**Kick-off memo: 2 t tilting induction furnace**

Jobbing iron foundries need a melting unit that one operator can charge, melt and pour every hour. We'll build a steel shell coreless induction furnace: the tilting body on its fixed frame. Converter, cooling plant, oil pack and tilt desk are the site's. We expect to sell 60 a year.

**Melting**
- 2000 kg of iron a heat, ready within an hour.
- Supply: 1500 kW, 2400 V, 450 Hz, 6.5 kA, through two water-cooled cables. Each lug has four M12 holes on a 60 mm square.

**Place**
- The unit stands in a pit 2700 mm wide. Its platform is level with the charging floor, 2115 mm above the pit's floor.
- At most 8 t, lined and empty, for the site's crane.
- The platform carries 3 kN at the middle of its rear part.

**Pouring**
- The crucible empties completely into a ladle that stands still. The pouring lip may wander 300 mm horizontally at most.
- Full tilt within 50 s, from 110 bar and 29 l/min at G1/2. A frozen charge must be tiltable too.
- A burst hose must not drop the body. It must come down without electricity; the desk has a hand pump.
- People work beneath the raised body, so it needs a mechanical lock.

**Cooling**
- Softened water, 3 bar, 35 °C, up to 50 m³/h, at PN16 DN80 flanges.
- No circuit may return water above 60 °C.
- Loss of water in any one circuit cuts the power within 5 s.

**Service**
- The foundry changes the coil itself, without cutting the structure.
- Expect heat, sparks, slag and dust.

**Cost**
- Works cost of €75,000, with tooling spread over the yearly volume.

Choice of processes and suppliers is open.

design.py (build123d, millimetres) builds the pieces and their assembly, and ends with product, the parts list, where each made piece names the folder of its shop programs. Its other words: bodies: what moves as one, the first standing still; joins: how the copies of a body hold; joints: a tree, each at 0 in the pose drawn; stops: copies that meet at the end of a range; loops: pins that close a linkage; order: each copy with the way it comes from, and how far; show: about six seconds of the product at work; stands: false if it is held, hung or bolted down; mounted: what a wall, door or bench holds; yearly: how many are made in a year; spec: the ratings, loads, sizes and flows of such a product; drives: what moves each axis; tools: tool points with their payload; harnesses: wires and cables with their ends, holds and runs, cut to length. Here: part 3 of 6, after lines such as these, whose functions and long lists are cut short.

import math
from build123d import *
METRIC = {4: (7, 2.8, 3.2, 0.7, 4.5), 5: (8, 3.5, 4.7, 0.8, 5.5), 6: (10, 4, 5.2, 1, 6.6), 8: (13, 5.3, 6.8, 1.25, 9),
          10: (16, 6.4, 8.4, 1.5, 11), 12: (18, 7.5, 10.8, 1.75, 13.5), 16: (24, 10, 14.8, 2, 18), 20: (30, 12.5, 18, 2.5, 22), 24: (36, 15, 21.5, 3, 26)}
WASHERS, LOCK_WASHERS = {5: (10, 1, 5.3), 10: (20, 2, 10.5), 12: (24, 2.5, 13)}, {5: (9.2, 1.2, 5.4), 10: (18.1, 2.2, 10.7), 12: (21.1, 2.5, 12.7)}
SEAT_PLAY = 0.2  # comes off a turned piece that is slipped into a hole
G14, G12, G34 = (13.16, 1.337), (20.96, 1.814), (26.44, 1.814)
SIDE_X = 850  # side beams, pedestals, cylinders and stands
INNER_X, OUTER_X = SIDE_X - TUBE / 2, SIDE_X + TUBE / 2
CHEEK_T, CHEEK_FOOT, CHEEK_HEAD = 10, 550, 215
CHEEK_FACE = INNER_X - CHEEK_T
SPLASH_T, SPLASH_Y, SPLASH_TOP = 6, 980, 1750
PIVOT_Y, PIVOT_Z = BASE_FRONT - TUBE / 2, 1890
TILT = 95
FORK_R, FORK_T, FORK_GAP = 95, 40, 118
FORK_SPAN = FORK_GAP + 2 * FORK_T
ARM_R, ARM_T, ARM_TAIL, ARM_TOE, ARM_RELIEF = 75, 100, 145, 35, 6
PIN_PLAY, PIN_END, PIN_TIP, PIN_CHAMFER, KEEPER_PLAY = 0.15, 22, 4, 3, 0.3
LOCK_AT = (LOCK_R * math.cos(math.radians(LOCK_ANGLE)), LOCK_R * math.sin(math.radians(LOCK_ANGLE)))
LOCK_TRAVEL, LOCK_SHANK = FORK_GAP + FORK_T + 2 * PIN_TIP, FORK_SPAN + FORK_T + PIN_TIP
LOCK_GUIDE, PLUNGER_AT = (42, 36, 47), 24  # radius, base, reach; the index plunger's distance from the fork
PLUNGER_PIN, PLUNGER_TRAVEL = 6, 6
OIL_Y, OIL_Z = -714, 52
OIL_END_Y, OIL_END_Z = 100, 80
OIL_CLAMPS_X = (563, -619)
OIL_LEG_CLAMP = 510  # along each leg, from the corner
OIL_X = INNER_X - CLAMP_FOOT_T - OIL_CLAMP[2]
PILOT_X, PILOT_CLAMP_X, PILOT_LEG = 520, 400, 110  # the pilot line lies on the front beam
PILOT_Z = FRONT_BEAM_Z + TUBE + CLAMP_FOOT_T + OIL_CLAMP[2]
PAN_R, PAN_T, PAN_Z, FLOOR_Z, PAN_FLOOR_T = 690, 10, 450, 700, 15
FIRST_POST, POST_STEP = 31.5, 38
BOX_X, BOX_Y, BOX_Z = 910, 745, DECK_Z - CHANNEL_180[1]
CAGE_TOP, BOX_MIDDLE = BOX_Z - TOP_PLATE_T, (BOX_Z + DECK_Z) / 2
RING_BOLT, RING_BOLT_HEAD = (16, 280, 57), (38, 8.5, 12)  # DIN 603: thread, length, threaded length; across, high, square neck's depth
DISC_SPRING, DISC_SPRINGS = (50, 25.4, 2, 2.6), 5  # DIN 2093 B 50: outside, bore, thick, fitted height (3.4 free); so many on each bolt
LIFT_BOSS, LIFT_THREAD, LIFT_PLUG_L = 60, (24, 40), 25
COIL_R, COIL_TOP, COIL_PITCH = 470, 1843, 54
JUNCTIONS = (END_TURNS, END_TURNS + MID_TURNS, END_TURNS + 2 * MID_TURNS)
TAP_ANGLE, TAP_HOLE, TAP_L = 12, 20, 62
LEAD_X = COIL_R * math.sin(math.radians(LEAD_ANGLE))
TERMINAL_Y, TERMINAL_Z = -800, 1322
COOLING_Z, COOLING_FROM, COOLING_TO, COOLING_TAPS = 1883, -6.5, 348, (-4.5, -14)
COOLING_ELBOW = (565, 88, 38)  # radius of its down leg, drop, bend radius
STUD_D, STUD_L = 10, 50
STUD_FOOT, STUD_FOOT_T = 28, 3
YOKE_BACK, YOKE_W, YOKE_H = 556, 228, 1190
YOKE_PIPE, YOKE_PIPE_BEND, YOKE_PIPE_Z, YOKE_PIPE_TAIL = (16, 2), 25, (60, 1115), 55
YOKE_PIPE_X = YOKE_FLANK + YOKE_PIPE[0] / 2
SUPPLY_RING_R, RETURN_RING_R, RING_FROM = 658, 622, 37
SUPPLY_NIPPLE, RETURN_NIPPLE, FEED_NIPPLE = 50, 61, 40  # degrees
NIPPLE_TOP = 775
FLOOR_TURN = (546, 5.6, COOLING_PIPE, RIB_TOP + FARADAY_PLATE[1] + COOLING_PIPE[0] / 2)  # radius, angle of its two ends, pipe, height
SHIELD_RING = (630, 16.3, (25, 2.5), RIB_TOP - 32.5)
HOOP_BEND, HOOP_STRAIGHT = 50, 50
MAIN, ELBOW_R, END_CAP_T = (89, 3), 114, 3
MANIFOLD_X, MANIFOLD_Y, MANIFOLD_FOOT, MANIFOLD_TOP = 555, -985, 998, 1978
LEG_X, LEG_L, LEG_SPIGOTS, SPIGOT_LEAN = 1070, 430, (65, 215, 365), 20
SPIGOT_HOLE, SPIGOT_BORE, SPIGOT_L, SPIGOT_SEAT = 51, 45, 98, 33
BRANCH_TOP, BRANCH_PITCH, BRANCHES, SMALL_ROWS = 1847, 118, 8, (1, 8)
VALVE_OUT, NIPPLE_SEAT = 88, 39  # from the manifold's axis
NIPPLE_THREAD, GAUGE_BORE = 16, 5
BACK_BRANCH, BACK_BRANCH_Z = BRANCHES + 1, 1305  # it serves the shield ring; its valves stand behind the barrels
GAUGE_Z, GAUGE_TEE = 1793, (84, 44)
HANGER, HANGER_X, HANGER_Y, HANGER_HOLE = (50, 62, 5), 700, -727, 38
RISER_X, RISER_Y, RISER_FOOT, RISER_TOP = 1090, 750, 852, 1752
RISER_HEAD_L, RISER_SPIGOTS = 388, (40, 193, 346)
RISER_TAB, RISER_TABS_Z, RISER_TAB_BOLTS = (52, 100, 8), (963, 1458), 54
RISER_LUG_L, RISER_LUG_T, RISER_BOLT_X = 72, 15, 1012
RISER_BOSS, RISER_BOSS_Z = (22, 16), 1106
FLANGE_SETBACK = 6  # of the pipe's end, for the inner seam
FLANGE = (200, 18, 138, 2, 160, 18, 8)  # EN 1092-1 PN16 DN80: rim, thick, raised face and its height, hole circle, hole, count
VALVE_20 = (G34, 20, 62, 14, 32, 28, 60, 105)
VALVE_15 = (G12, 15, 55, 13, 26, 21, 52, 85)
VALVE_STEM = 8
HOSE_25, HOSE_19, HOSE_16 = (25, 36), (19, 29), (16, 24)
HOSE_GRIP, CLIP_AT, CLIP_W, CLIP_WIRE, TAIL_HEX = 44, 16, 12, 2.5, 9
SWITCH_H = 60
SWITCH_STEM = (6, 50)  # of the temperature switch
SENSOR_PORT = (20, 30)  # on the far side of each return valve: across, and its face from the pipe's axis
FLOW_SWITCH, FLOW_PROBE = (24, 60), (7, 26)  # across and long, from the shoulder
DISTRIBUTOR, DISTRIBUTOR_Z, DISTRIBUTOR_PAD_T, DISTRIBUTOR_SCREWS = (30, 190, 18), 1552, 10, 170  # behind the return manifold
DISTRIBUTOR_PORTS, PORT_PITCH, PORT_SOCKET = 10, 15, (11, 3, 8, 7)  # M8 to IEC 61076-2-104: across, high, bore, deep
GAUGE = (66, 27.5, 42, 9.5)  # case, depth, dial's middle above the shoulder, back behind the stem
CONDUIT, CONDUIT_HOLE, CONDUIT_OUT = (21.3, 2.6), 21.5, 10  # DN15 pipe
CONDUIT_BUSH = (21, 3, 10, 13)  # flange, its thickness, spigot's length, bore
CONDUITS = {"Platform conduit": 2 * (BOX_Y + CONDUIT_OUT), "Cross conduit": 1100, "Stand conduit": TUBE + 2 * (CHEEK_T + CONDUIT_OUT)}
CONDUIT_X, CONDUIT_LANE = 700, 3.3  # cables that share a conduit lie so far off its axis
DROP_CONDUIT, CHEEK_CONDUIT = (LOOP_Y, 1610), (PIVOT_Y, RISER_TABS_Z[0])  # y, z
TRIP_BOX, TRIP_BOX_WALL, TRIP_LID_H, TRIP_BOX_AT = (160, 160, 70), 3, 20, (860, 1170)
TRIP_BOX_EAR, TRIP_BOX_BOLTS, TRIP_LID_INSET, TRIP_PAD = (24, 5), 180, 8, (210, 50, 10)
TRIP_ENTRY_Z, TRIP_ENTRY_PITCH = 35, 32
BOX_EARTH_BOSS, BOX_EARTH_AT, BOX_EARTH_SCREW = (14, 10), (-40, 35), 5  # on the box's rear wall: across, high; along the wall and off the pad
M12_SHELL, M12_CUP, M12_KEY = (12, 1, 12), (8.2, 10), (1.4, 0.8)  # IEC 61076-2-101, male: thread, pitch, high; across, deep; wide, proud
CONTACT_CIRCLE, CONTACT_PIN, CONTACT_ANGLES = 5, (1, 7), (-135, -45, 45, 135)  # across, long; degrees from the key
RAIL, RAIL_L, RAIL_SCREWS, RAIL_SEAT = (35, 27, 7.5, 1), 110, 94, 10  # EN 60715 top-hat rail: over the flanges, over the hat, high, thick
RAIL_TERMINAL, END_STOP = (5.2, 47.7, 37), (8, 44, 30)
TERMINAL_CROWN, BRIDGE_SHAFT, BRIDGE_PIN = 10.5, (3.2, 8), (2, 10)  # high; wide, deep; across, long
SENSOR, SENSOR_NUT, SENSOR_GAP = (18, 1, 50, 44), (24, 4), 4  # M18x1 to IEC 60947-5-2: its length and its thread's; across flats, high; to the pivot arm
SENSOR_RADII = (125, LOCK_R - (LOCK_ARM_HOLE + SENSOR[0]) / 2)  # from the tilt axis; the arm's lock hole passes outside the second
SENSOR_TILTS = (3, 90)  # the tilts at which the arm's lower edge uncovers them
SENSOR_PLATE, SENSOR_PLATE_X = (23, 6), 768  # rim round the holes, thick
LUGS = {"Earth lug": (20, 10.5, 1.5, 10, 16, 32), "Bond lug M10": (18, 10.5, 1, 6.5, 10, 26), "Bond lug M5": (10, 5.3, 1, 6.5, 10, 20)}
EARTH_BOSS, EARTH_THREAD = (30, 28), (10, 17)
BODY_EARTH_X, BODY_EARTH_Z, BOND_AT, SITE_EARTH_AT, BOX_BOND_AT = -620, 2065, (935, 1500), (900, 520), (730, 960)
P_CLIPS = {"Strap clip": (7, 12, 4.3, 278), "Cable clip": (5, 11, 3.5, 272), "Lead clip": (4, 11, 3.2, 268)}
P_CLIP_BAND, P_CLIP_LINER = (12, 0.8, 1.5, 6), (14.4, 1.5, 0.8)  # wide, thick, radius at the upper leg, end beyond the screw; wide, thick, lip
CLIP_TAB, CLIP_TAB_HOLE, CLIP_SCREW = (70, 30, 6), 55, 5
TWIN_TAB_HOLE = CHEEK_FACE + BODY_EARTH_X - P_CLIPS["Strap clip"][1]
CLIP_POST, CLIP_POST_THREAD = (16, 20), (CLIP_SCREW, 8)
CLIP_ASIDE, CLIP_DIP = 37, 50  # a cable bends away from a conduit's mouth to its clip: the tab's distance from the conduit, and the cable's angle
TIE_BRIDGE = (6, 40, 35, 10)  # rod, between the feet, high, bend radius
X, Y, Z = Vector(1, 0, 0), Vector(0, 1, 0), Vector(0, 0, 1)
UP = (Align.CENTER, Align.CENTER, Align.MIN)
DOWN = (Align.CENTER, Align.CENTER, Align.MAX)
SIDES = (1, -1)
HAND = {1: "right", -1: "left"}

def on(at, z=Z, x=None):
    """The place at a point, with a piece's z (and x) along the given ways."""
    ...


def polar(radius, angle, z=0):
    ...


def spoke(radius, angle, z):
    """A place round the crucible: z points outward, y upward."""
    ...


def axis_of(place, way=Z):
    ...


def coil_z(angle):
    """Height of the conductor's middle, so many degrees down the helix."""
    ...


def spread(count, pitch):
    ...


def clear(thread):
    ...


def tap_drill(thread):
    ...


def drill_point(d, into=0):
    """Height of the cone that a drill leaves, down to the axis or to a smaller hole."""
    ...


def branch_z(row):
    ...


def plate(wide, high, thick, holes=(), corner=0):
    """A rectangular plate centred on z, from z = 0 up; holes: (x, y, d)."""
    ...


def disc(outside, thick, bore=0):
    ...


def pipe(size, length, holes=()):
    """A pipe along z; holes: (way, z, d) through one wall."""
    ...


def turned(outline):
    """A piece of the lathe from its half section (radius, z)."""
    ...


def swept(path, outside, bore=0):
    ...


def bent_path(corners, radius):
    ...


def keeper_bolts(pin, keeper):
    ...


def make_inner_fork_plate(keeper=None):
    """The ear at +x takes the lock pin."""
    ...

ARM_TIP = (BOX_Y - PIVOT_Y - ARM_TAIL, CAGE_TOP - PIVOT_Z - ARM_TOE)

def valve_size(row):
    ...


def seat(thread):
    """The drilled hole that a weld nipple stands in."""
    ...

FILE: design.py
BARREL_L, ARM_L = MANIFOLD_TOP - ELBOW_R - MANIFOLD_FOOT, LEG_X - MANIFOLD_X - 2 * ELBOW_R
RISER_L = RISER_TOP - ELBOW_R - RISER_FOOT - FLANGE_SETBACK
RISER_HOLES = [(way * Y, RISER_BOSS_Z - RISER_FOOT - FLANGE_SETBACK, RISER_BOSS[0]) for way in SIDES]

def barrel_holes(side):
    holes = [(-side * X, branch_z(row), seat(valve_size(row)[0])) for row in range(1, BRANCHES + 1)]
    holes += [(Y, BACK_BRANCH_Z, seat(G34)), (side * X, GAUGE_Z, seat(G14))]
    return [(way, z - MANIFOLD_FOOT, d) for way, z, d in holes]


def make_supply_barrel():
    return pipe(MAIN, BARREL_L, barrel_holes(1))


def make_return_barrel():
    return pipe(MAIN, BARREL_L, barrel_holes(-1))


def make_main_elbow():
    """From z = 0 along +z, turning toward +x."""
    with BuildLine(Plane.XZ) as path:
        CenterArc((ELBOW_R, 0), ELBOW_R, 180, -90)
    return swept(path.wire(), MAIN[0], MAIN[0] - 2 * MAIN[1])


def make_manifold_arm():
    return pipe(MAIN, ARM_L)


LEG_SPIGOT_WAY = X.rotate(Axis.Y, -SPIGOT_LEAN)


def make_manifold_leg():
    """Its spigots lean toward the riser."""
    return pipe(MAIN, LEG_L, [(LEG_SPIGOT_WAY, z, SPIGOT_HOLE) for z in LEG_SPIGOTS])


def make_riser_pipe():
    return pipe(MAIN, RISER_L)


def make_return_riser_pipe():
    return pipe(MAIN, RISER_L, RISER_HOLES)


def make_riser_head():
    return pipe(MAIN, RISER_HEAD_L, [(X, z, SPIGOT_HOLE) for z in RISER_SPIGOTS])


def make_hose_spigot():
    """For a 51 hose from riser to manifold, which is fitted on site."""
    r, bore = (SPIGOT_HOLE - SEAT_PLAY) / 2, SPIGOT_BORE / 2
    return turned([(bore, 0), (r, 0), (r, SPIGOT_L - 14), (r + 2, SPIGOT_L - 12), (r + 2, SPIGOT_L - 8), (r - 1, SPIGOT_L), (bore, SPIGOT_L)])


def make_end_cap():
    return disc(MAIN[0], END_CAP_T)


def make_drain_cap():
    return disc(MAIN[0], END_CAP_T, seat(G12))


def make_riser_flange():
    """PN16 DN80, its raised face down on z = 0."""
    rim, thick, face, raised, circle, hole, count = FLANGE
    with BuildPart() as flange:
        add(turned([(MAIN[0] / 2 + 0.1, 0), (face / 2, 0), (face / 2, raised), (rim / 2, raised), (rim / 2, raised + thick), (MAIN[0] / 2 + 0.1, raised + thick)]))
        with PolarLocations(circle / 2, count, 180 / count):
            Cylinder(hole / 2, raised + thick, align=UP, mode=Mode.SUBTRACT)
    return flange.part


def make_riser_tab():
    x = RISER_BOLT_X - RISER_X + MAIN[0] / 2 + RISER_TAB[0] / 2
    return plate(*RISER_TAB, [(x, y, clear(10)) for y in spread(2, RISER_TAB_BOLTS)])


def make_riser_boss():
    return disc(RISER_BOSS[0] - 0.1, RISER_BOSS[1], G14[0])


def make_hanger_tab():
    """It stands on its pipe at y = 0; the slot takes up the weldments' errors."""
    wide, high, thick = HANGER
    with BuildPart() as tab:
        with BuildSketch():
            Rectangle(wide, high, align=(Align.CENTER, Align.MIN))
            with Locations((0, HANGER_HOLE - 3)):
                SlotCenterToCenter(18, clear(12), rotation=90, mode=Mode.SUBTRACT)
        extrude(amount=thick)
    return tab.part


def nipple_length(valve):
    return VALVE_OUT - valve[2] / 2 + valve[3] - 1 - NIPPLE_SEAT


GAUGE_NIPPLE_L = GAUGE_TEE[0] - GAUGE_TEE[1] / 2 + 11 - NIPPLE_SEAT


def weld_nipple(size, length, bore):
    """Its plain end is on z = 0; the other has an ISO 228 thread."""
    r, edge = size[0] / 2, 0.7 * size[1]
    return turned([(bore / 2, 0), (r, 0), (r, length - edge), (r - edge, length), (bore / 2, length)])


def make_branch_nipple():
    return weld_nipple(G34, nipple_length(VALVE_20), VALVE_20[1])


def make_small_nipple():
    return weld_nipple(G12, nipple_length(VALVE_15), VALVE_15[1])


def make_gauge_nipple():
    return weld_nipple(G14, GAUGE_NIPPLE_L, GAUGE_BORE)


# ---------------------------------------------------------------- valves, instruments and hoses, as sold

def valve_body(size, port=False):
    """The pipe's axis is x, the stem z; a sensor's port lies opposite the stem."""
    (thread, _), bore, long, deep, flats, ball, high, _ = size
    with BuildPart() as body:
        Cylinder(ball / 2 + 5, long - 2 * deep - 1, rotation=(0, 90, 0))
        chamfer(body.edges().filter_by(GeomType.CIRCLE), 1.5)
        for side in SIDES:
            with BuildSketch(Plane.YZ.offset(side * long / 2)):
                RegularPolygon(flats / 2, 6, major_radius=False)
            extrude(amount=-side * (deep + 1))
        Cylinder(VALVE_STEM / 2 + 3.5, 0.6 * high, align=UP)
        if port:
            with Locations((0, 0, -SENSOR_PORT[1])):
                Cylinder(SENSOR_PORT[0] / 2, SENSOR_PORT[1], align=UP)
                Cylinder(G14[0] / 2, 12.5, align=UP, mode=Mode.SUBTRACT)
                Cylinder(FLOW_PROBE[0] / 2 + 0.5, SENSOR_PORT[1], align=UP, mode=Mode.SUBTRACT)
        Cylinder(bore / 2, long, rotation=(0, 90, 0), mode=Mode.SUBTRACT)
        with Locations(*[on((side * long / 2, 0, 0), side * X) for side in SIDES]):
            Cylinder(thread / 2, deep, align=DOWN, mode=Mode.SUBTRACT)
        Sphere(ball / 2 + 1.15, mode=Mode.SUBTRACT)
        Cylinder(VALVE_STEM / 2 + 0.1, high, align=UP, mode=Mode.SUBTRACT)
    return body.part


def valve_handle(size, wing=False, port=False):
    """Ball, stem and lever (or wing), drawn open; with a port, the ball turns round the sensor's probe."""
    _, bore, long, _, _, ball, high, reach = size
    low, thick, wide = 0.6 * high + 0.3, 3, 15
    with BuildPart() as handle:
        Sphere(ball / 2 + 1)
        Cylinder(VALVE_STEM / 2, low + 9, align=UP)
        Cylinder(bore / 2, long, rotation=(0, 90, 0), mode=Mode.SUBTRACT)
        if port:
            Cylinder(FLOW_PROBE[0] / 2 + 0.5, ball, align=DOWN, mode=Mode.SUBTRACT)
        if wing:
            with BuildSketch(Plane.XY.offset(low)):
                SlotOverall(44, 10)
                Circle(10)
            extrude(amount=14)
        else:
            with BuildSketch(Plane.XZ):
                Polygon((-8, low), (12, low), (28, high - 4.5), (34, high - 4.5), (34, high - 1.5), (26.5, high - 1.5), (10.5, low + thick), (-8, low + thick), align=None)
            extrude(amount=wide / 2, both=True)
            with BuildSketch(Plane.YZ.offset(30)):  # the plastic sleeve
                with Locations((0, high - thick)):
                    RectangleRounded(wide + 3, 2 * thick, 2.5)
            extrude(amount=reach - 30)
            with BuildSketch(Plane.XY.offset(low + thick)):
                RegularPolygon(6, 6, major_radius=False)
            extrude(amount=4.5)
    return handle.part


def hose_tail(valve, hose):
    """The hexagon's underside is z = 0, the thread below and the barbs above."""
    (thread, _), _, _, deep, flats, *_ = valve
    r, barb = hose[0] / 2, 8
    with BuildPart() as tail:
        with BuildSketch():
            RegularPolygon(flats / 2, 6, major_radius=False)
        extrude(amount=TAIL_HEX)
        Cylinder(thread / 2, deep - 1, align=DOWN)
        Cylinder(r, TAIL_HEX + 2 * barb, align=UP)
        with Locations(*[(0, 0, TAIL_HEX + k * barb) for k in (2, 3, 4)]):
            Cone(r + 0.7, r - 0.1, barb, align=UP)
        Cylinder(r - 3, 4 * HOSE_GRIP, mode=Mode.SUBTRACT)
    return tail.part


def hose_clip(outside, bite=0.3):
    """A double-wire clip round z, its screw toward +x; the wires are drawn square"""
    r = outside / 2 - bite
    with BuildPart() as clip:
        with Locations(*[(0, 0, z) for z in spread(2, CLIP_W - CLIP_WIRE)]):
            Cylinder(r + CLIP_WIRE, CLIP_WIRE)
        with Locations(*[(r + 5.5, y, 0) for y in spread(2, 9)]):
            Box(11, 3, CLIP_W + 2)
        Cylinder(r, CLIP_W + 2, mode=Mode.SUBTRACT)
        with Locations(on((r + 6.5, 6, 0), Y)):
            Cylinder(2.5, 22, align=DOWN)
        with BuildSketch(Plane(on((r + 6.5, 6, 0), Y))):
            RegularPolygon(4, 6, major_radius=False)
        extrude(amount=4)
    return clip.part


def instrument_fitting(ways):
    with BuildPart() as fitting:
        Box(20, 20, 20)
        fillet(fitting.edges(), 3)
        for way in ways:
            with Locations(on((0, 0, 0), way)):
                Cylinder(9, GAUGE_TEE[1] / 2, align=UP)
        Box(9, 9, 9, mode=Mode.SUBTRACT)
        for way in ways:
            with Locations(on(way * GAUGE_TEE[1] / 2, way)):
                Cylinder(4, GAUGE_TEE[1] / 2, align=DOWN, mode=Mode.SUBTRACT)
                Cylinder(G14[0] / 2, 12.5, align=DOWN, mode=Mode.SUBTRACT)
    return fitting.part


def make_screw_plug():
    with BuildPart() as plug:
        with BuildSketch():
            RegularPolygon(8.5, 6, major_radius=False)
        extrude(amount=7)
        Cylinder(G14[0] / 2, 11, align=DOWN)
    return plug.part


def make_pressure_switch():
    """G1/4 stud below z = 0; the lead leaves by the gland on top."""
    with BuildPart() as switch:
        add(make_screw_plug())
        add(turned([(0, 7), (11, 7), (13, 9), (13, 38), (8, 44), (6, 44), (6, SWITCH_H - 4), (4, SWITCH_H), (0, SWITCH_H)]))
    return switch.part


def m12_male(pins):
    """An A-coded connector to IEC 61076-2-101, from z = 0 up, its key at +y."""
    (d, _, high), (cup, deep) = M12_SHELL, M12_CUP
    with BuildPart() as shell:
        Cylinder(d / 2, high, align=UP)
        with Locations((0, 0, high - deep)):
            Cylinder(cup / 2, deep, align=UP, mode=Mode.SUBTRACT)
            with Locations((0, cup / 2)):
                Box(M12_KEY[0], 2 * M12_KEY[1], deep, align=UP)
            with Locations(*[*[polar(CONTACT_CIRCLE / 2, 180 + angle) for angle in CONTACT_ANGLES], Vector()][:pins]):
                Cylinder(CONTACT_PIN[0] / 2, CONTACT_PIN[1], align=UP)
    return shell.part


def make_temperature_switch():
    """Its stem reaches the middle of the stream. Its cable is plugged on, so the riser comes off without it."""
    neck = SWITCH_H - M12_SHELL[2]
    with BuildPart() as switch:
        add(make_pressure_switch())
        split(bisect_by=Plane.XY.offset(neck), keep=Keep.BOTTOM)
        with Locations((0, 0, neck)):
            add(m12_male(4))
        Cylinder(SWITCH_STEM[0] / 2, SWITCH_STEM[1], align=DOWN)
    return switch.part


FLOW_SWITCH_GLAND = on((FLOW_SWITCH[0] / 2 + 6, 0, FLOW_SWITCH[1] - 8), X)


def make_flow_switch():
    """G1/4 stud and probe below z = 0; the lead leaves sideways, from a head that swivels."""
    across, high = FLOW_SWITCH
    with BuildPart() as switch:
        add(make_screw_plug())
        add(turned([(0, 7), (8, 7), (8, 16), (across / 2, 20), (across / 2, high - 2), (across / 2 - 2, high), (0, high)]))
        Cylinder(FLOW_PROBE[0] / 2, FLOW_PROBE[1], align=DOWN)
        with Locations(FLOW_SWITCH_GLAND):
            Cylinder(5, across / 2, align=DOWN)
    return switch.part


DISTRIBUTOR_HOLES = [(0, y, 4) for y in spread(2, DISTRIBUTOR_SCREWS)]
# The mouths of its ports, from the top: the pressure switch's, then the flow switches' by their valves' numbers
PORT_MOUTHS = [Pos(0, -y, DISTRIBUTOR[2] + PORT_SOCKET[1]) for y in spread(DISTRIBUTOR_PORTS, PORT_PITCH)]
TRUNK_SEAT = on((0, DISTRIBUTOR[1] / 2, DISTRIBUTOR[2] / 2), Y)


def make_distributor_pad():
    return plate(*DISTRIBUTOR[:2], DISTRIBUTOR_PAD_T, DISTRIBUTOR_HOLES, 3)


def make_distributor():
    """A potted box that feeds the switches and puts their contacts in series: M8 sockets on its face, and the trunk's M12 on its top."""
    across, high, bore, deep = PORT_SOCKET
    with BuildPart() as case:
        add(plate(*DISTRIBUTOR, [(x, y, clear(d)) for x, y, d in DISTRIBUTOR_HOLES], 3))
        with Locations(*PORT_MOUTHS):
            Cylinder(across / 2, high, align=DOWN)
            Cylinder(bore / 2, deep, align=DOWN, mode=Mode.SUBTRACT)
        with Locations(TRUNK_SEAT):
            add(m12_male(4))
    return case.part


def tie_bridge_path():
    _, span, high, bend = TIE_BRIDGE
    return bent_path([(-span / 2, 0, 0), (-span / 2, 0, high), (span / 2, 0, high), (span / 2, 0, 0)], bend)


def make_tie_bridge():
    """Its feet, on z = 0, are welded on; cables are tied along its back."""
    return swept(tie_bridge_path(), TIE_BRIDGE[0])


def make_gauge_case():
    """The stem's shoulder is z = 0, the dial faces -y."""
    d, deep, middle, back = GAUGE
    with BuildPart() as case:
        Box(14, 14, middle - d / 4, align=UP)
        Cylinder(G14[0] / 2, 11, align=DOWN)
        with Locations(on((0, back - deep, middle), -Y)):
            Cylinder(d / 2 - 1.5, deep, align=DOWN)
            Cylinder(d / 2, 7, align=DOWN)
            Cylinder(d / 2 - 4, 5, align=DOWN, mode=Mode.SUBTRACT)
    return case.part


GAUGE_FACE = Plane((0, GAUGE[3] - GAUGE[1] + 5, GAUGE[2]), X, -Y)


def make_gauge_dial():
    with BuildPart() as dial:
        with BuildSketch(GAUGE_FACE):
            Circle(GAUGE[0] / 2 - 4.1)
            with PolarLocations(GAUGE[0] * 0.36, 13, -45, 270, endpoint=True):
                Rectangle(5, 0.8, mode=Mode.SUBTRACT)
        extrude(amount=0.5)
    return dial.part


def make_gauge_pointer():
    with BuildPart() as pointer:
        with BuildSketch(GAUGE_FACE.offset(0.7)):
            Circle(3)
            with Locations(Rot(0, 0, 135)):
                Polygon((-1.5, -8), (1.5, -8), (0.3, 23), (-0.3, 23), align=None)
        extrude(amount=0.5)
    return pointer.part


def hose_path(name):
    """Straight over both tails, and pairs of tangent arcs between them."""
    _, start, end, through = HOSES[name]
    first, last = (port.position + axis_of(port) * HOSE_GRIP for port in (start, end))
    points = [Vector(point) - start.position for point in (start.position, first, *through, last, end.position)]
    lie = Edge.make_spline(points[1:-1], [axis_of(start), -axis_of(end)], scale=False)
    spans = max(3, round(lie.length / 140))
    marks = [(lie @ (k / spans), lie % (k / spans)) for k in range(spans + 1)]
    with BuildLine() as path:
        Line(*points[:2])
        for (a, u), (b, v) in zip(marks, marks[1:]):
            along, square = (b - a).dot(u + v), (b - a).dot(b - a)
            arm = square / (along + math.sqrt(along ** 2 + 2 * (1 - u.dot(v)) * square))
            middle = (a + b + (u - v) * arm) / 2
            TangentArc(a, middle, tangent=u)
            TangentArc(middle, b, tangent=b - a - (u + v) * arm)
        Line(*points[-2:])
    return path.wire()


def make_hose(name):
    """A length of hose as it lies; its origin is its first end."""
    bore, outside = HOSES[name][0]
    return swept(hose_path(name), outside, bore)


# A port is the place of a hose's end: z runs into the hose, x points to the clip's screw.
def branch_port(side, row):
    return on((side * (MANIFOLD_X - VALVE_OUT - valve_size(row)[2] / 2 - TAIL_HEX - 1), MANIFOLD_Y, branch_z(row)), -side * X, -Z)


def back_port(side):
    return on((side * MANIFOLD_X, MANIFOLD_Y + VALVE_OUT + VALVE_20[2] / 2 + TAIL_HEX + 1, BACK_BRANCH_Z), Y, side * X)


def tap_place(side, junction):
    return spoke(COIL_R, side * TAP_ANGLE, coil_z(360 * JUNCTIONS[junction] + side * TAP_ANGLE))


def tap_port(side, junction):
    return tap_place(side, junction) * Pos(0, 0, TAP_L - HOSE_GRIP + 2) * Rot(0, 0, -side * 90)


def lead_port(side):
    return on((side * LEAD_X, TERMINAL_Y - 2, TERMINAL_Z), -Y, -Z)


def cooling_port(end):
    return on(polar(COOLING_ELBOW[0], COOLING_TAPS[end], COOLING_Z - COOLING_ELBOW[1] + HOSE_GRIP - 2), -Z, -Y)


def floor_port(radius, angle):
    return on(polar(radius, angle, NIPPLE_TOP - HOSE_GRIP + 2), Z, polar(1, angle + math.copysign(90, angle)))


def hoop_port(size, side):
    return floor_port(math.hypot(size[0], HOOP_STRAIGHT + HOOP_BEND), side * size[1])


def yoke_place(angle):
    return Rot(0, 0, angle) * Pos(0, -YOKE_BACK, FLOOR_Z)


def yoke_port(angle, side, top=False):
    free = YOKE_PIPE_TAIL - HOSE_GRIP + 2
    return yoke_place(angle) * on((side * YOKE_PIPE_X, -YOKE_PIPE_BEND, YOKE_PIPE_Z[1] - free if top else YOKE_PIPE_Z[0] + free), -Z if top else Z, -Y)


# Each hose: size, first port, last port, and the points that it passes
HOSES = {
    "Top turn supply hose": (HOSE_19, branch_port(1, 1), cooling_port(0), [(305, -965, 1815), (205, -905, 1722), (120, -815, 1640), (50, -710, 1617), (-15, -610, 1670)]),
    "Top turn return hose": (HOSE_19, branch_port(-1, 1), cooling_port(1), [(-325, -971, 1828), (-265, -910, 1771), (-222, -812, 1698), (-187, -715, 1671), (-154, -601, 1703)]),
    "Second section supply hose": (HOSE_25, branch_port(1, 2), tap_port(1, 0), [(290, -945, 1712), (200, -835, 1668), (143, -680, 1628)]),
    "First section return hose": (HOSE_25, branch_port(-1, 2), tap_port(-1, 0), [(-295, -977, 1710), (-183, -925, 1660), (-112, -800, 1620), (-118, -640, 1622)]),
    "Third section supply hose": (HOSE_25, branch_port(1, 3), tap_port(1, 1), [(294, -958, 1585), (214, -863, 1505), (164, -730, 1409)]),
    "Second section return hose": (HOSE_25, branch_port(-1, 3), tap_port(-1, 1), [(-296, -980, 1592), (-199, -950, 1522), (-135, -870, 1435), (-118, -710, 1370)]),
    "First section supply hose": (HOSE_25, branch_port(1, 4), lead_port(1), [(270, -977, 1466), (157, -966, 1409), (77, -932, 1346)]),
    "Fourth section return hose": (HOSE_25, branch_port(-1, 4), lead_port(-1), [(-293, -988, 1468), (-176, -980, 1404), (-80, -935, 1345)]),
    "Fourth section supply hose": (HOSE_25, branch_port(1, 5), tap_port(1, 2), [(289, -965, 1345), (200, -912, 1268), (149, -815, 1171), (128, -665, 1100)]),
    "Third section return hose": (HOSE_25, branch_port(-1, 5), tap_port(-1, 2), [(-291, -985, 1348), (-182, -955, 1265), (-122, -865, 1168), (-113, -689, 1099)]),
}
for side, duty, main in ((1, "supply", SUPPLY_RING_R), (-1, "return", RETURN_RING_R)):
    hand, first, second = HAND[side].capitalize(), side * FIRST_POST, side * (FIRST_POST + POST_STEP)
    bight = [(288, -950, 1238), (215, -860, 1196), (195, -755, 1146), (228, -645, 1085)] if side > 0 else [(-278, -962, 1238), (-186, -870, 1192), (-166, -765, 1146), (-215, -655, 1087)]
    sweep_in = [(244, -900, 1024), (120, -775, 1020), (60, -675, 985), (50, -585, 895)] if side > 0 else [(-268, -915, 1010), (-152, -745, 982), (-85, -640, 928), (-58, -580, 850)]
    HOSES |= {
        f"Ring main {duty} hose": (HOSE_25, branch_port(side, 6), floor_port(main, side * FEED_NIPPLE),
                                   [*bight, *[polar(r, side * a, z) for r, a, z in ((660, 28.5, 1022), (655, 35.5, 950), (main + 5, 39.5, 850))]]),
        f"Floor turn {duty} hose": (HOSE_19, branch_port(side, 8), hoop_port(FLOOR_TURN, side), sweep_in),
        f"Shield ring {duty} hose": (HOSE_25, back_port(side), hoop_port(SHIELD_RING, side),
                                     [(side * 568, -680, 1302), (side * 570, -530, 1286), *[polar(r, side * a, z) for r, a, z in ((661, 48, 1245), (602, 40, 1190), (598, 31, 1130), (602, 22, 1050), (622, 17, 930))]]),
        f"{hand} yoke inlet hose": (HOSE_16, floor_port(SUPPLY_RING_R, side * SUPPLY_NIPPLE), yoke_port(first, -side),
                                    [polar(r, side * a, z) for r, a, z in ((644, 48, 870), (612, 41, 950), (602, 31, 972), (597, 22, 920))]),
        f"{hand} yoke outlet hose": (HOSE_16, floor_port(RETURN_RING_R, side * RETURN_NIPPLE), yoke_port(second, side),
                                     [polar(r, side * a, z) for r, a, z in ((626, 62.5, 895), (622, 71, 968), (604, 79.5, 915))]),
    }
HOSES |= {
    "Yoke link hose": (HOSE_16, yoke_port(FIRST_POST, 1), yoke_port(FIRST_POST + POST_STEP, -1),
                       [polar(594, FIRST_POST + POST_STEP / 2 + a, z) for a, z in ((-7.5, 930), (0, 995), (7.5, 930))]),
    "Yoke loop hose": (HOSE_16, yoke_port(0, 1, True), yoke_port(0, -1, True), [(x, -YOKE_BACK - 30, z) for x, z in ((95, 1640), (0, 1592), (-95, 1640))]),
}


# ---------------------------------------------------------------- trip circuit, tilt sensors and earthing

def make_platform_conduit():
    return pipe(CONDUIT, CONDUITS["Platform conduit"])


def make_cross_conduit():
    return pipe(CONDUIT, CONDUITS["Cross conduit"])


def make_stand_conduit():
    return pipe(CONDUIT, CONDUITS["Stand conduit"])


def make_conduit_bush():
    flange, thick, long, bore = CONDUIT_BUSH
    r = CONDUIT[0] / 2 - CONDUIT[1]
    barbs = [(r + rise, z - long) for z in (3, 6) for rise in (0.4, 0)]
    return turned([(bore / 2, -long), (r - 1, -long), *barbs, (r, 0), (flange / 2, 0), (flange / 2, thick), (bore / 2 + 2, thick), (bore / 2, 0)])


# Where the upright arm's lower edge leaves its hub, in degrees up from the front
ARM_EDGE = math.degrees(math.atan2(ARM_TIP[1], ARM_TIP[0]) + math.acos(ARM_R / math.hypot(*ARM_TIP)))
SENSOR_SEATS = [(X * r).rotate(Axis.Z, ARM_EDGE - math.degrees(math.acos(ARM_R / r)) - tilt) for r, tilt in zip(SENSOR_RADII, SENSOR_TILTS)]


def make_sensor_plate():
    """A fin on the rim of the right stand's inner fork plate; the tilt axis is z."""
    rim, thick = SENSOR_PLATE
    with BuildPart() as fin:
        with BuildSketch():
            Circle(max(SENSOR_RADII) + rim)
            Circle(ARM_R, mode=Mode.SUBTRACT)
            for seat_at, side in zip(SENSOR_SEATS, SIDES):
                end = Z.cross(seat_at).normalized() * side
                split(bisect_by=Plane(end * rim, z_dir=end), keep=Keep.BOTTOM)
            with Locations(*SENSOR_SEATS):
                Circle(SENSOR[0] / 2 + 0.25, mode=Mode.SUBTRACT)
        extrude(amount=thick)
        add(make_inner_fork_plate(), mode=Mode.SUBTRACT)
    return fin.part


def make_tilt_sensor():
    """Its sensing face is z = 0, and its lead leaves at the other end."""
    d, _, long, threaded = SENSOR
    return turned([(0, 0), (d / 2 - 1, 0), (d / 2, 1), (d / 2, threaded), (d / 2 - 2, threaded), (d / 4, long), (0, long)])


def make_sensor_nut():
    with BuildPart() as nut:
        add(hexagon(*SENSOR_NUT))
        Cylinder(SENSOR[0] / 2, SENSOR_NUT[1], align=UP, mode=Mode.SUBTRACT)
    return nut.part


EARTH_DRILL_DEPTH, CLIP_POST_DRILL_DEPTH = (deep + 3 * METRIC[thread][3] for thread, deep in (EARTH_THREAD, CLIP_POST_THREAD))


def tapped_boss(size, hole, drilled):
    (d, high), (thread, deep) = size, hole
    core, floor = tap_drill(thread), high - drilled
    return turned([(0, 0), (d / 2, 0), (d / 2, high - 1), (d / 2 - 1, high), (thread / 2, high), (thread / 2, high - deep), (core / 2, high - deep), (core / 2, floor), (0, floor - drill_point(core))])


def make_earth_boss():
    """Stainless, so that its face stays bare."""
    return tapped_boss(EARTH_BOSS, EARTH_THREAD, EARTH_DRILL_DEPTH)


def make_clip_post():
    """Welded to a wall, it carries the P-clip of a cable that runs along that wall."""
    return tapped_boss(CLIP_POST, CLIP_POST_THREAD, CLIP_POST_DRILL_DEPTH)


CLIP_TAB_HOLES = [(CLIP_TAB_HOLE - CLIP_TAB[0] / 2, 0, CLIP_SCREW)]
TWIN_TAB = (CLIP_TAB[0] + TWIN_TAB_HOLE - CLIP_TAB_HOLE, *CLIP_TAB[1:])
TWIN_TAB_HOLES = [(x - TWIN_TAB[0] / 2, 0, CLIP_SCREW) for x in (CLIP_TAB_HOLE, TWIN_TAB_HOLE)]


def make_clip_tab(size=CLIP_TAB, holes=CLIP_TAB_HOLES):
    """Welded on by its end at -x; a P-clip is screwed to it."""
    with BuildPart() as tab:
        add(plate(*size, holes))
        fillet(tab.edges().filter_by(Axis.Z).group_by(Axis.X)[-1], size[2])
    return tab.part


def make_twin_clip_tab():
    """It holds the trunk and the earth strap apart, so that each bends in a plane of its own."""
    return make_clip_tab(TWIN_TAB, TWIN_TAB_HOLES)


def clip_height(kind):
    """From a P-clip's seat to its cable's axis."""
    return P_CLIPS[kind][0] / 2 + P_CLIP_LINER[1] + P_CLIP_BAND[1]


def clip_band(kind):
    """Its lower leg lies on z = 0, the cable runs along y, and the screw is at +x."""
    (wide, thick, bend, end), screw, high = P_CLIP_BAND, P_CLIPS[kind][1], clip_height(kind)
    loop, knee, upper = high - thick / 2, bend + thick / 2, 1.5 * thick + 0.2
    fall = math.degrees(math.asin((high - upper - knee) / (loop + knee)))
    heel = (loop + knee) * math.cos(math.radians(fall))
    with BuildPart() as band:
        with BuildLine(Plane.XZ) as path:
            Line((screw + end, thick / 2), (0, thick / 2))
            CenterArc((0, high), loop, -90, -270 - fall)
            CenterArc((heel, upper + knee), knee, 180 - fall, 90 + fall)
            Line((heel, upper), (screw + end, upper))
        with BuildSketch(Plane((screw + end, 0, thick / 2), Y, -X)):
            Rectangle(wide, thick)
        sweep(path=path.line)
        with Locations((screw, 0)):
            Cylinder(WASHERS[CLIP_SCREW][2] / 2, 4 * upper, mode=Mode.SUBTRACT)
        fillet(band.edges().filter_by(Axis.Z).group_by(Axis.X)[-1], 0.4 * wide)
    return band.part


def clip_liner(kind):
    """A rubber channel that grips the band's edges; the screw presses its lips flat on the seat."""
    (band, steel, *_), (wide, thick, lip), (*_, run, arc) = P_CLIP_BAND, P_CLIP_LINER, P_CLIPS[kind]
    with BuildPart() as liner:
        with BuildSketch(Plane.YZ) as section:
            with Locations((0, (steel + thick - lip) / 2)):
                Rectangle(wide, steel + thick + lip)
            with Locations((0, steel / 2)):
                Rectangle(band + 0.1, steel + 0.1, mode=Mode.SUBTRACT)
            Rectangle(band - 4, lip, align=(Align.CENTER, Align.MAX), mode=Mode.SUBTRACT)
        extrude(amount=run)
        revolve(section.sketch, Axis((0, 0, clip_height(kind)), Y), arc)
        split(bisect_by=Plane.XY)
    return liner.part


TRIP_PAD_HOLES = [(x, 0, 6) for x in spread(2, TRIP_BOX_BOLTS)]
LID_SCREWS = [(x, y) for x in spread(2, TRIP_BOX[0] - 2 * TRIP_LID_INSET) for y in spread(2, TRIP_BOX[1] - 2 * TRIP_LID_INSET)]
# The entries along the box's top and along its bottom; z points outward
TRIP_ENTRIES = {name: on((x, way * TRIP_BOX[1] / 2, TRIP_ENTRY_Z), way * Y)
                for way, names in zip(SIDES, (("supply pressure", "full tilt", "body down"), ("return temperature", "return trunk", "socket")))
                for name, x in zip(names, spread(3, TRIP_ENTRY_PITCH))}
TRIP_ENTRY_THREADS = [(entry, 16 if name == "socket" else 12) for name, entry in TRIP_ENTRIES.items()]
BOX_EARTH_SEAT = on((TRIP_BOX[0] / 2 + BOX_EARTH_BOSS[1], *BOX_EARTH_AT), X, -Z)


def make_trip_box_pad():
    return plate(*TRIP_PAD, TRIP_PAD_HOLES, 5)


def box_shell(high):
    """Base or lid of the terminal box: a tray with a post in each corner."""
    wide, long, _ = TRIP_BOX
    with BuildPart() as shell:
        add(plate(wide, long, high, corner=6))
        with BuildSketch(Plane.XY.offset(TRIP_BOX_WALL)):
            Rectangle(wide - 2 * TRIP_BOX_WALL, long - 4 * TRIP_BOX_WALL)
            with GridLocations(wide, long, 2, 2):
                RectangleRounded(4 * TRIP_LID_INSET, 4 * TRIP_LID_INSET, 6, mode=Mode.SUBTRACT)
        extrude(amount=high, mode=Mode.SUBTRACT)
    return shell.part


def make_trip_box():
    wide, thick = TRIP_BOX_EAR
    with BuildPart() as case:
        add(box_shell(TRIP_BOX[2]))
        add(plate(TRIP_BOX_BOLTS + wide, wide, thick, [(x, y, clear(d)) for x, y, d in TRIP_PAD_HOLES], 6))
        Box(RAIL_L, 12, RAIL_SEAT, align=UP)
        with Locations(*[(x, 0, RAIL_SEAT) for x in spread(2, RAIL_SCREWS)]):
            Cylinder(2, 8, align=DOWN, mode=Mode.SUBTRACT)
        with Locations(*[(x, y, TRIP_BOX[2]) for x, y in LID_SCREWS]):
            Cylinder(2, 14, align=DOWN, mode=Mode.SUBTRACT)
        with Locations(BOX_EARTH_SEAT):
            Cylinder(BOX_EARTH_BOSS[0] / 2, BOX_EARTH_BOSS[1], align=DOWN)
            Cylinder(BOX_EARTH_SCREW / 2, BOX_EARTH_BOSS[1], align=DOWN, mode=Mode.SUBTRACT)
        for entry, d in TRIP_ENTRY_THREADS:
            with Locations(entry):
                Cylinder(d / 2, 2 * TRIP_BOX_WALL, align=DOWN, mode=Mode.SUBTRACT)
    return case.part


def make_trip_box_lid():
    with BuildPart() as lid:
        add(box_shell(TRIP_LID_H))
        with Locations(*LID_SCREWS):
            Cylinder(2.25, TRIP_LID_H, align=UP, mode=Mode.SUBTRACT)
    return lid.part


def make_terminal_rail():
    flanges, hat, high, thick = RAIL
    half = [(hat / 2, 0), (hat / 2, high - thick), (flanges / 2, high - thick), (flanges / 2, high), (hat / 2 - thick, high), (hat / 2 - thick, thick)]
    with BuildPart() as rail:
        with BuildSketch(Plane.YZ):
            Polygon(*half, *[(-y, z) for y, z in reversed(half)], align=None)
        extrude(amount=RAIL_L / 2, both=True)
        with GridLocations(RAIL_SCREWS, 0, 2, 1):
            Cylinder(2.25, thick, align=UP, mode=Mode.SUBTRACT)
    return rail.part


RAIL_FOOT, WIRE_ENTRY_Z, WIRE_ENTRY = 5.5, 23, (2.6, 8, 8)  # how far a terminal reaches below the rail's face; its wire pockets
BRIDGE_Z = RAIL_TERMINAL[2] + TERMINAL_CROWN - BRIDGE_SHAFT[1]


def rail_block(size, wired=False):
    """A terminal or an end stop, whose lips take the flanges of a rail along x."""
    wide, long, high = size
    with BuildPart() as block:
        Box(wide, long, high, align=UP)
        if wired:
            Box(wide, 0.7 * long, high + TERMINAL_CROWN, align=UP)
            with Locations((0, 0, BRIDGE_Z)):
                Box(wide, *BRIDGE_SHAFT, align=UP, mode=Mode.SUBTRACT)
                Cylinder(BRIDGE_PIN[0] / 2, BRIDGE_PIN[1], align=DOWN, mode=Mode.SUBTRACT)
            with Locations(*[(0, side * (long - WIRE_ENTRY[1]) / 2, WIRE_ENTRY_Z) for side in SIDES]):
                Box(*WIRE_ENTRY, mode=Mode.SUBTRACT)
        Box(wide, RAIL[0] - 3, RAIL_FOOT, align=UP, mode=Mode.SUBTRACT)
        with Locations((0, 0, RAIL_FOOT)):
            Box(wide, RAIL[0] + 0.2 * wired, RAIL[3] + 0.2 * wired, align=DOWN, mode=Mode.SUBTRACT)
    return block.part

def terminal_bridge(poles):
    """Its back, from z = 0 up, lies in the terminals' shaft."""
    with BuildPart() as comb:
        Box(poles * RAIL_TERMINAL[0] - 1, BRIDGE_SHAFT[0] - SEAT_PLAY, BRIDGE_SHAFT[1], align=UP)
        with GridLocations(RAIL_TERMINAL[0], 0, poles, 1):
            Cylinder(BRIDGE_PIN[0] / 2, BRIDGE_PIN[1] - 1, align=DOWN)
    return comb.part


GLAND_H, GLAND_TAIL, GLAND_BORE, SOCKET_TAIL, SOCKET_HEX = 19, 6, 7, 10, (19, 4)
GLAND_SEAL = (10, 7)  # where it begins, and its length
SOCKET_CAP = (15, 8, 3)  # across, deep, floor
JACKET_END = 14  # from the box's outside


def cable_gland(cable):
    """Its hexagon seats on z = 0, and its seal is drawn closed on the cable."""
    with BuildPart() as gland:
        add(turned([(0, -GLAND_TAIL), (6, -GLAND_TAIL), (6, 14), (6.8, 14), (6.8, 16), (4.5, GLAND_H), (0, GLAND_H)]))
        for z, high in ((0, 4.6), (7, 7)):
            with Locations((0, 0, z)):
                add(hexagon(14, high))
        Cylinder(GLAND_BORE / 2, 2 * GLAND_H, mode=Mode.SUBTRACT)
        with Locations((0, 0, GLAND_SEAL[0])):
            add(disc(GLAND_BORE + 1, GLAND_SEAL[1], cable[1]))
    return gland.part


def make_trip_socket():
    """Screwed into the box's wall. It has the pins, since the site's cable brings the 24 V."""
    with BuildPart() as socket:
        Cylinder(8, SOCKET_TAIL, align=DOWN)
        add(hexagon(*SOCKET_HEX))
        with Locations((0, 0, SOCKET_HEX[1])):
            add(m12_male(5))
    return socket.part


def make_socket_cap():
    """It keeps dust off the pins until the site's cable is plugged on; its floor, z = 0, seals on the socket's rim."""
    across, deep, floor = SOCKET_CAP
    r = across / 2
    return turned([(0, 0), (M12_SHELL[0] / 2, 0), (M12_SHELL[0] / 2, -deep), (r, -deep), (r, floor - 1), (r - 1, floor), (0, floor)])


# ---------------------------------------------------------------- fasteners

def hexagon(flats, high):
    """A head or nut blank, its corners turned off."""
    with BuildPart() as blank:
        with BuildSketch():
            RegularPolygon(flats / 2, 6, major_radius=False)
        extrude(amount=high)
        Cone(0.49 * flats + 1.73 * high, 0.49 * flats, high, align=UP, mode=Mode.INTERSECT)
    return blank.part


def hex_bolt(thread, length):
    with BuildPart() as bolt:
        add(hexagon(*METRIC[thread][:2]))
        Cylinder(thread / 2, length, align=DOWN)
    return bolt.part


def hex_nut(thread, high=None):
    with BuildPart() as nut:
        add(hexagon(METRIC[thread][0], high or METRIC[thread][2]))
        Cylinder(thread / 2, 2 * thread, align=UP, mode=Mode.SUBTRACT)
    return nut.part


def cap_screw(thread, length):
    head, key = {4: (7, 3), 5: (8.5, 4), 6: (10, 5), 8: (13, 6)}[thread]
    with BuildPart() as screw:
        Cylinder(head / 2, thread, align=UP)
        Cylinder(thread / 2, length, align=DOWN)
        with BuildSketch(Plane.XY.offset(thread)):
            RegularPolygon(key / 2, 6, major_radius=False)
        extrude(amount=-0.55 * thread, mode=Mode.SUBTRACT)
    return screw.part


def lock_washer(thread):
    outside, thick, _ = LOCK_WASHERS[thread]
    with BuildPart() as washer:
        add(disc(*LOCK_WASHERS[thread]))
        with Locations(Pos(outside / 2, 0, thick / 2) * Rot(30, 0, 0)):
            Box(outside / 2, 0.5, 4 * thick, mode=Mode.SUBTRACT)
    return washer.part


def make_ring_bolt():
    """Scrap slides off its dome, and its square neck holds it while the nut is turned."""
    (d, long, threaded), (head, high, neck) = RING_BOLT, RING_BOLT_HEAD
    dome = (head ** 2 / 4 + high ** 2) / (2 * high)
    with BuildPart() as bolt:
        with Locations((0, 0, high - dome)):
            Sphere(dome)
        split(bisect_by=Plane.XY)
        Box(d, d, neck, align=DOWN)
        Cylinder((d - 0.65 * METRIC[d][3]) / 2, long, align=DOWN)
        with Locations((0, 0, -long)):
            Cylinder(d / 2, threaded, align=UP)
    return bolt.part


def make_disc_spring():
    outside, bore, thick, high = DISC_SPRING
    return turned([(outside / 2, 0), (outside / 2, thick), (bore / 2, high), (bore / 2, high - thick)])


def make_lifting_plug():
    with BuildPart() as plug:
        Cylinder(LIFT_THREAD[0] / 2, LIFT_PLUG_L, align=DOWN)
        with BuildSketch():
            RegularPolygon(6, 6, major_radius=False)
        extrude(amount=-10, mode=Mode.SUBTRACT)
    return plug.part


def make_stud():
    """Its flat head, on z = 0, is brazed to a turn; the stay bears on the head."""
    with BuildPart() as stud:
        Cylinder(STUD_FOOT / 2, STUD_FOOT_T, align=UP)
        Cylinder(STUD_D / 2, STUD_FOOT_T + STUD_L, align=UP)
    return stud.part


def make_flange_nut():
    with BuildPart() as nut:
        with BuildSketch():
            RegularPolygon(7.5, 6, major_radius=False)
        extrude(amount=10)
        Cylinder(10.9, 2, align=UP)
        Cylinder(7.2, 13.5, align=UP)  # the collar that holds the locking ring
        fillet(nut.edges().sort_by(Axis.Z)[-1], 1.2)
        Cylinder(STUD_D / 2, STUD_L, align=UP, mode=Mode.SUBTRACT)
    return nut.part


def make_grease_nipple():
    with BuildPart() as nipple:
        add(turned([(0, -5.5), (4.4, -5.5), (5, -4.9), (5, 0), (3, 0), (3, 3), (2.45, 4.4), (2.45, 5.8), (3.25, 6.8), (3.25, 7.9), (1.6, 10.5), (1, 10.5), (1, 10), (0, 10)]))
        with BuildSketch():
            RegularPolygon(5.5, 6, major_radius=False, rotation=30)
        extrude(amount=3)
        with Locations((0, 0, 9.6)):
            Sphere(0.9)  # the ball that closes it
        with Locations((0, 0, 3)):
            Cylinder(1.25, 8.5, align=DOWN, mode=Mode.SUBTRACT)
    return nipple.part


def lug_mouth(kind):
    _, _, _, barrel, _, reach = LUGS[kind]
    return on((0, -reach, 0.3 * barrel), -Y)


def ring_lug(kind):
    """A ring terminal round z, its barrel toward -y."""
    tongue, hole, thick, barrel, long, reach = LUGS[kind]
    with BuildPart() as tag:
        with BuildSketch():
            Circle(tongue / 2)
            Rectangle(0.9 * barrel, reach - 0.75 * long, align=(Align.CENTER, Align.MAX))
            Circle(hole / 2, mode=Mode.SUBTRACT)
        extrude(amount=thick)
        with Locations(lug_mouth(kind)):
            Cylinder(barrel / 2, long, align=DOWN)
    return tag.part


# ---------------------------------------------------------------- putting it together
# Each fit() places one copy, says how it is joined, and is one step of the order of assembly.

PLACES, JOINS, JOINTS, LOOPS, HARNESSES = {}, [], [], [], []
BODIES = {"frame": []}


class Stage:
    """A unit that is built aside, in its own coordinates."""

    def __init__(self, name, body, place=Location()):
        self.name, self.body, self.place, self.steps = name, body, place, []

    def copy(self, piece, place, body=None, **joins):
        PLACES.setdefault(piece, []).append(self.place * place)
        name = f"{piece}-{len(PLACES[piece])}"
        BODIES.setdefault(body or self.body, []).append(name)
        JOINS.extend([name, other, kind] for kind, others in joins.items() for other in ([others] if isinstance(others, str) else others))
        return name

    def step(self, names, way):
        """way: the move that takes it out again, a list of such moves, or the word for how it is put in place."""
        if isinstance(way, str):
            self.steps.append({"put": names, "in_place": way})
        elif isinstance(way, list):
            self.steps.append({"put": names, "path": [axis_of(self.place, move) for move in way]})
        else:
            self.steps.append({"put": names, **({"from": axis_of(self.place, way.normalized()), "travel": round(way.length)} if self.steps else {})})

    def fit(self, piece, place, way=None, **joins):
        name = self.copy(piece, place, **joins)
        self.step([name], axis_of(place) * way if isinstance(way, int) else way)
        return name

    def last(self):
        """The copy that the latest step put in."""
        return self.steps[-1]["put"][-1]

    def take(self, unit, way):
        self.steps.append({"group": unit.name, "steps": unit.steps})
        if len(self.steps) == 1:
            self.steps.append({"put": ["@" + unit.name]})
        else:
            self.step(["@" + unit.name], way)

    def bolt(self, place, grip, *away, kind="Bolt M12", nut_aside=None):
        """An M12 bolt, its lock washer and nut; away: the moves that take each clear once it is unscrewed; nut_aside: a move past what stands before the nut."""
        seat = place * Pos(0, 0, -grip) * Rot(180, 0, 0)
        off = [axis_of(seat) * 90] if nut_aside is None else [axis_of(seat) * 20, nut_aside]
        self.fit(kind, place, [axis_of(place) * 90, *away] if away else 60)
        for piece, z in (("Lock washer M12", 0), ("Nut M12", LOCK_WASHERS[12][1])):
            self.fit(piece, seat * Pos(0, 0, z), [*off, *away] if away else 60)


class Harness:
    """Wiring that is laid right after a copy is fitted. A place's z is the way out of an end, or the way through a hold."""

    def __init__(self, name, after):
        self.ends, self.holds, self.runs, self.wires, self.cables = {}, {}, [], [], []
        HARNESSES.append({"name": name, "after": after, **vars(self)})

    def end(self, mark, by, place, **words):
        self.ends[mark] = {"by": by, "at": place.position, "along" if by == "strip" else "out": axis_of(place), **words}
        return mark

    def hold(self, mark, place, **words):
        self.holds[mark] = {"at": place.position, "along": axis_of(place), **words}
        return mark

    def run(self, *via, **words):
        """via: ends and holds in turn; between two of them the free length, and the points that the fitter leads it along."""
        self.runs.append({"via": list(via), **words})

    def cable(self, size, start, end, cores):
        """cores: net, first pin, last pin, colour, amps."""
        self.cables.append({"kind": size[0], "d": size[1], "from": start, "to": end, "cores": [[net, str(a), str(b), *rest] for net, a, b, *rest in cores]})


def copy_at(piece, place):
    """The name of the copy of a piece that stands nearest to a place."""
    distances = [(other.position - place.position).length for other in PLACES[piece]]
    return f"{piece}-{distances.index(min(distances)) + 1}"


def pin_place(side, span, y, z, keeper_way):
    """The outer face of a pair of lugs; the keeper lies toward keeper_way."""
    return on((side * (SIDE_X + span / 2), y, z), side * X, (-keeper_way).cross(side * X))


def fit_lugs(stage, kind, side, gap, thick, y, z, base_way, base):
    inner, outer = (on((side * (SIDE_X + x) - thick / 2, y, z), X, X.cross(base_way)) for x in spread(2, gap + thick))
    stage.fit(f"Inner {kind}", inner, -base_way * 300, weld=base)
    return stage.fit(f"Outer {kind}", outer, -base_way * 300, weld=base)


def lock_place(side):
    """The lock pin's axis, on the outer face of a fork; y points upward."""
    return pin_place(side, FORK_SPAN, PIVOT_Y + LOCK_AT[0], PIVOT_Z + LOCK_AT[1], -Z)


def fit_lock(s, side):
    """The pin is drawn back. Its index plunger holds it there, and in the lock."""
    slide, catch = f"{HAND[side]} lock pin", f"{HAND[side]} lock plunger"
    place, seat = lock_place(side), lock_place(side) * on((0, -LOCK_GUIDE[2], PLUNGER_AT), -Y)
    pin = s.fit("Lock pin", place * Pos(0, 0, FORK_T + LOCK_TRAVEL), 400, body=slide)
    s.step([s.copy("Plunger body", seat), knob := s.copy("Plunger knob", seat, catch)], [-Z * 40, Y * 300])
    JOINTS.append({"name": catch, "type": "slide", "on": "frame", "moves": catch, "at": seat.position, "axis": -Z, "range": [0, PLUNGER_TRAVEL]})
    JOINTS.append({"name": slide, "type": "slide", "on": "frame", "moves": slide, "at": place.position, "axis": -side * X, "range": [0, LOCK_TRAVEL],
                   "after": {"tilt": TILT, catch: PLUNGER_TRAVEL}, "holds_by": [knob, pin], "comes_out": True})


def fit_pin(stage, kind, place, pin, keeper):
    _, wide, thick, depth, bolt, *_ = keeper
    stage.fit(f"{kind} pin", place, 260)
    stage.fit(f"{kind} keeper", place * Pos(0, depth - pin / 2 - wide / 2, 0), [axis_of(place, -Y) * (depth + 1), axis_of(place) * 100])
    for x, y in keeper_bolts(pin, keeper):
        stage.fit(f"Lock washer M{bolt}", place * Pos(x, y, thick), 60)
        stage.fit({10: "Bolt M10", 12: "Painted bolt M12"}[bolt], place * Pos(x, y, thick + LOCK_WASHERS[bolt][1]), 60)
    stage.fit("Grease nipple", place * Pos(0, 0, PIN_END), 40)


# The oil pipes' clamps on the rear, front and side beams; x runs along the pipe, z away from the beam
OIL_WAY = Vector(0, OIL_END_Y - OIL_Y, OIL_END_Z - OIL_Z).normalized()
REAR_CLAMPS = [on((x, OIL_Y, OIL_Z), -Y) for x in OIL_CLAMPS_X]
PILOT_CLAMPS = [on((side * PILOT_CLAMP_X, PIVOT_Y, PILOT_Z)) for side in SIDES]
LEG_CLAMPS = [on(Vector(side * OIL_X, OIL_Y, OIL_Z) + OIL_WAY * OIL_LEG_CLAMP, -side * X, OIL_WAY) for side in SIDES]
# The mouth by which the lead enters each conduit; z runs along it
PLATFORM_CONDUITS = {side: on((side * CONDUIT_X, -BOX_Y - CONDUIT_OUT, BOX_MIDDLE), Y) for side in SIDES}
DROP_CONDUITS = {side: on((side * (CHEEK_FACE - CONDUIT[0] / 2), *DROP_CONDUIT), -Z) for side in SIDES}
CROSS_CONDUIT = on((-CONDUITS["Cross conduit"] / 2, SPLASH_Y - CONDUIT[0] / 2, CHEEK_CONDUIT[1]), X)
RISER_CONDUIT = on((-OUTER_X - CHEEK_T - CONDUIT_OUT, *CHEEK_CONDUIT), X)
TRIP_PAD_PLACE = on((CHEEK_FACE, *TRIP_BOX_AT), -X, -Y)
TRIP_BOX_PLACE = TRIP_PAD_PLACE * Pos(0, 0, TRIP_PAD[2])
# The sensors' faces; z runs along the barrel
SENSORS = {name: on((SIDE_X - ARM_T / 2 - SENSOR_GAP, PIVOT_Y + at.X, PIVOT_Z + at.Y), -X) for name, at in zip(("body down", "full tilt"), SENSOR_SEATS)}
# Earth bosses; a lug's barrel points to -y
BODY_EARTH, BOND_EARTH, SITE_EARTH = on((BODY_EARTH_X, BOX_Y, BODY_EARTH_Z), Y, -X), on((-CHEEK_FACE, *BOND_AT), X, -Y), on((CHEEK_FACE, *SITE_EARTH_AT), -X, -Y)
BOX_BOND_EARTH = on((CHEEK_FACE, *BOX_BOND_AT), -X, Y)


def mouth_clip(kind, root, out, aside, face):
    """A clip on a tab that stands out of a wall at root; its cable runs away from the wall, and aside."""
    tab = on(root - face * clip_height(kind), face, out)
    dip = math.radians(CLIP_DIP)
    return kind, "Clip tab", tab * Pos(CLIP_TAB[0] / 2, 0, -CLIP_TAB[2]), on(tab.position + out * CLIP_TAB_HOLE, face, aside * math.cos(dip) - out * math.sin(dip))
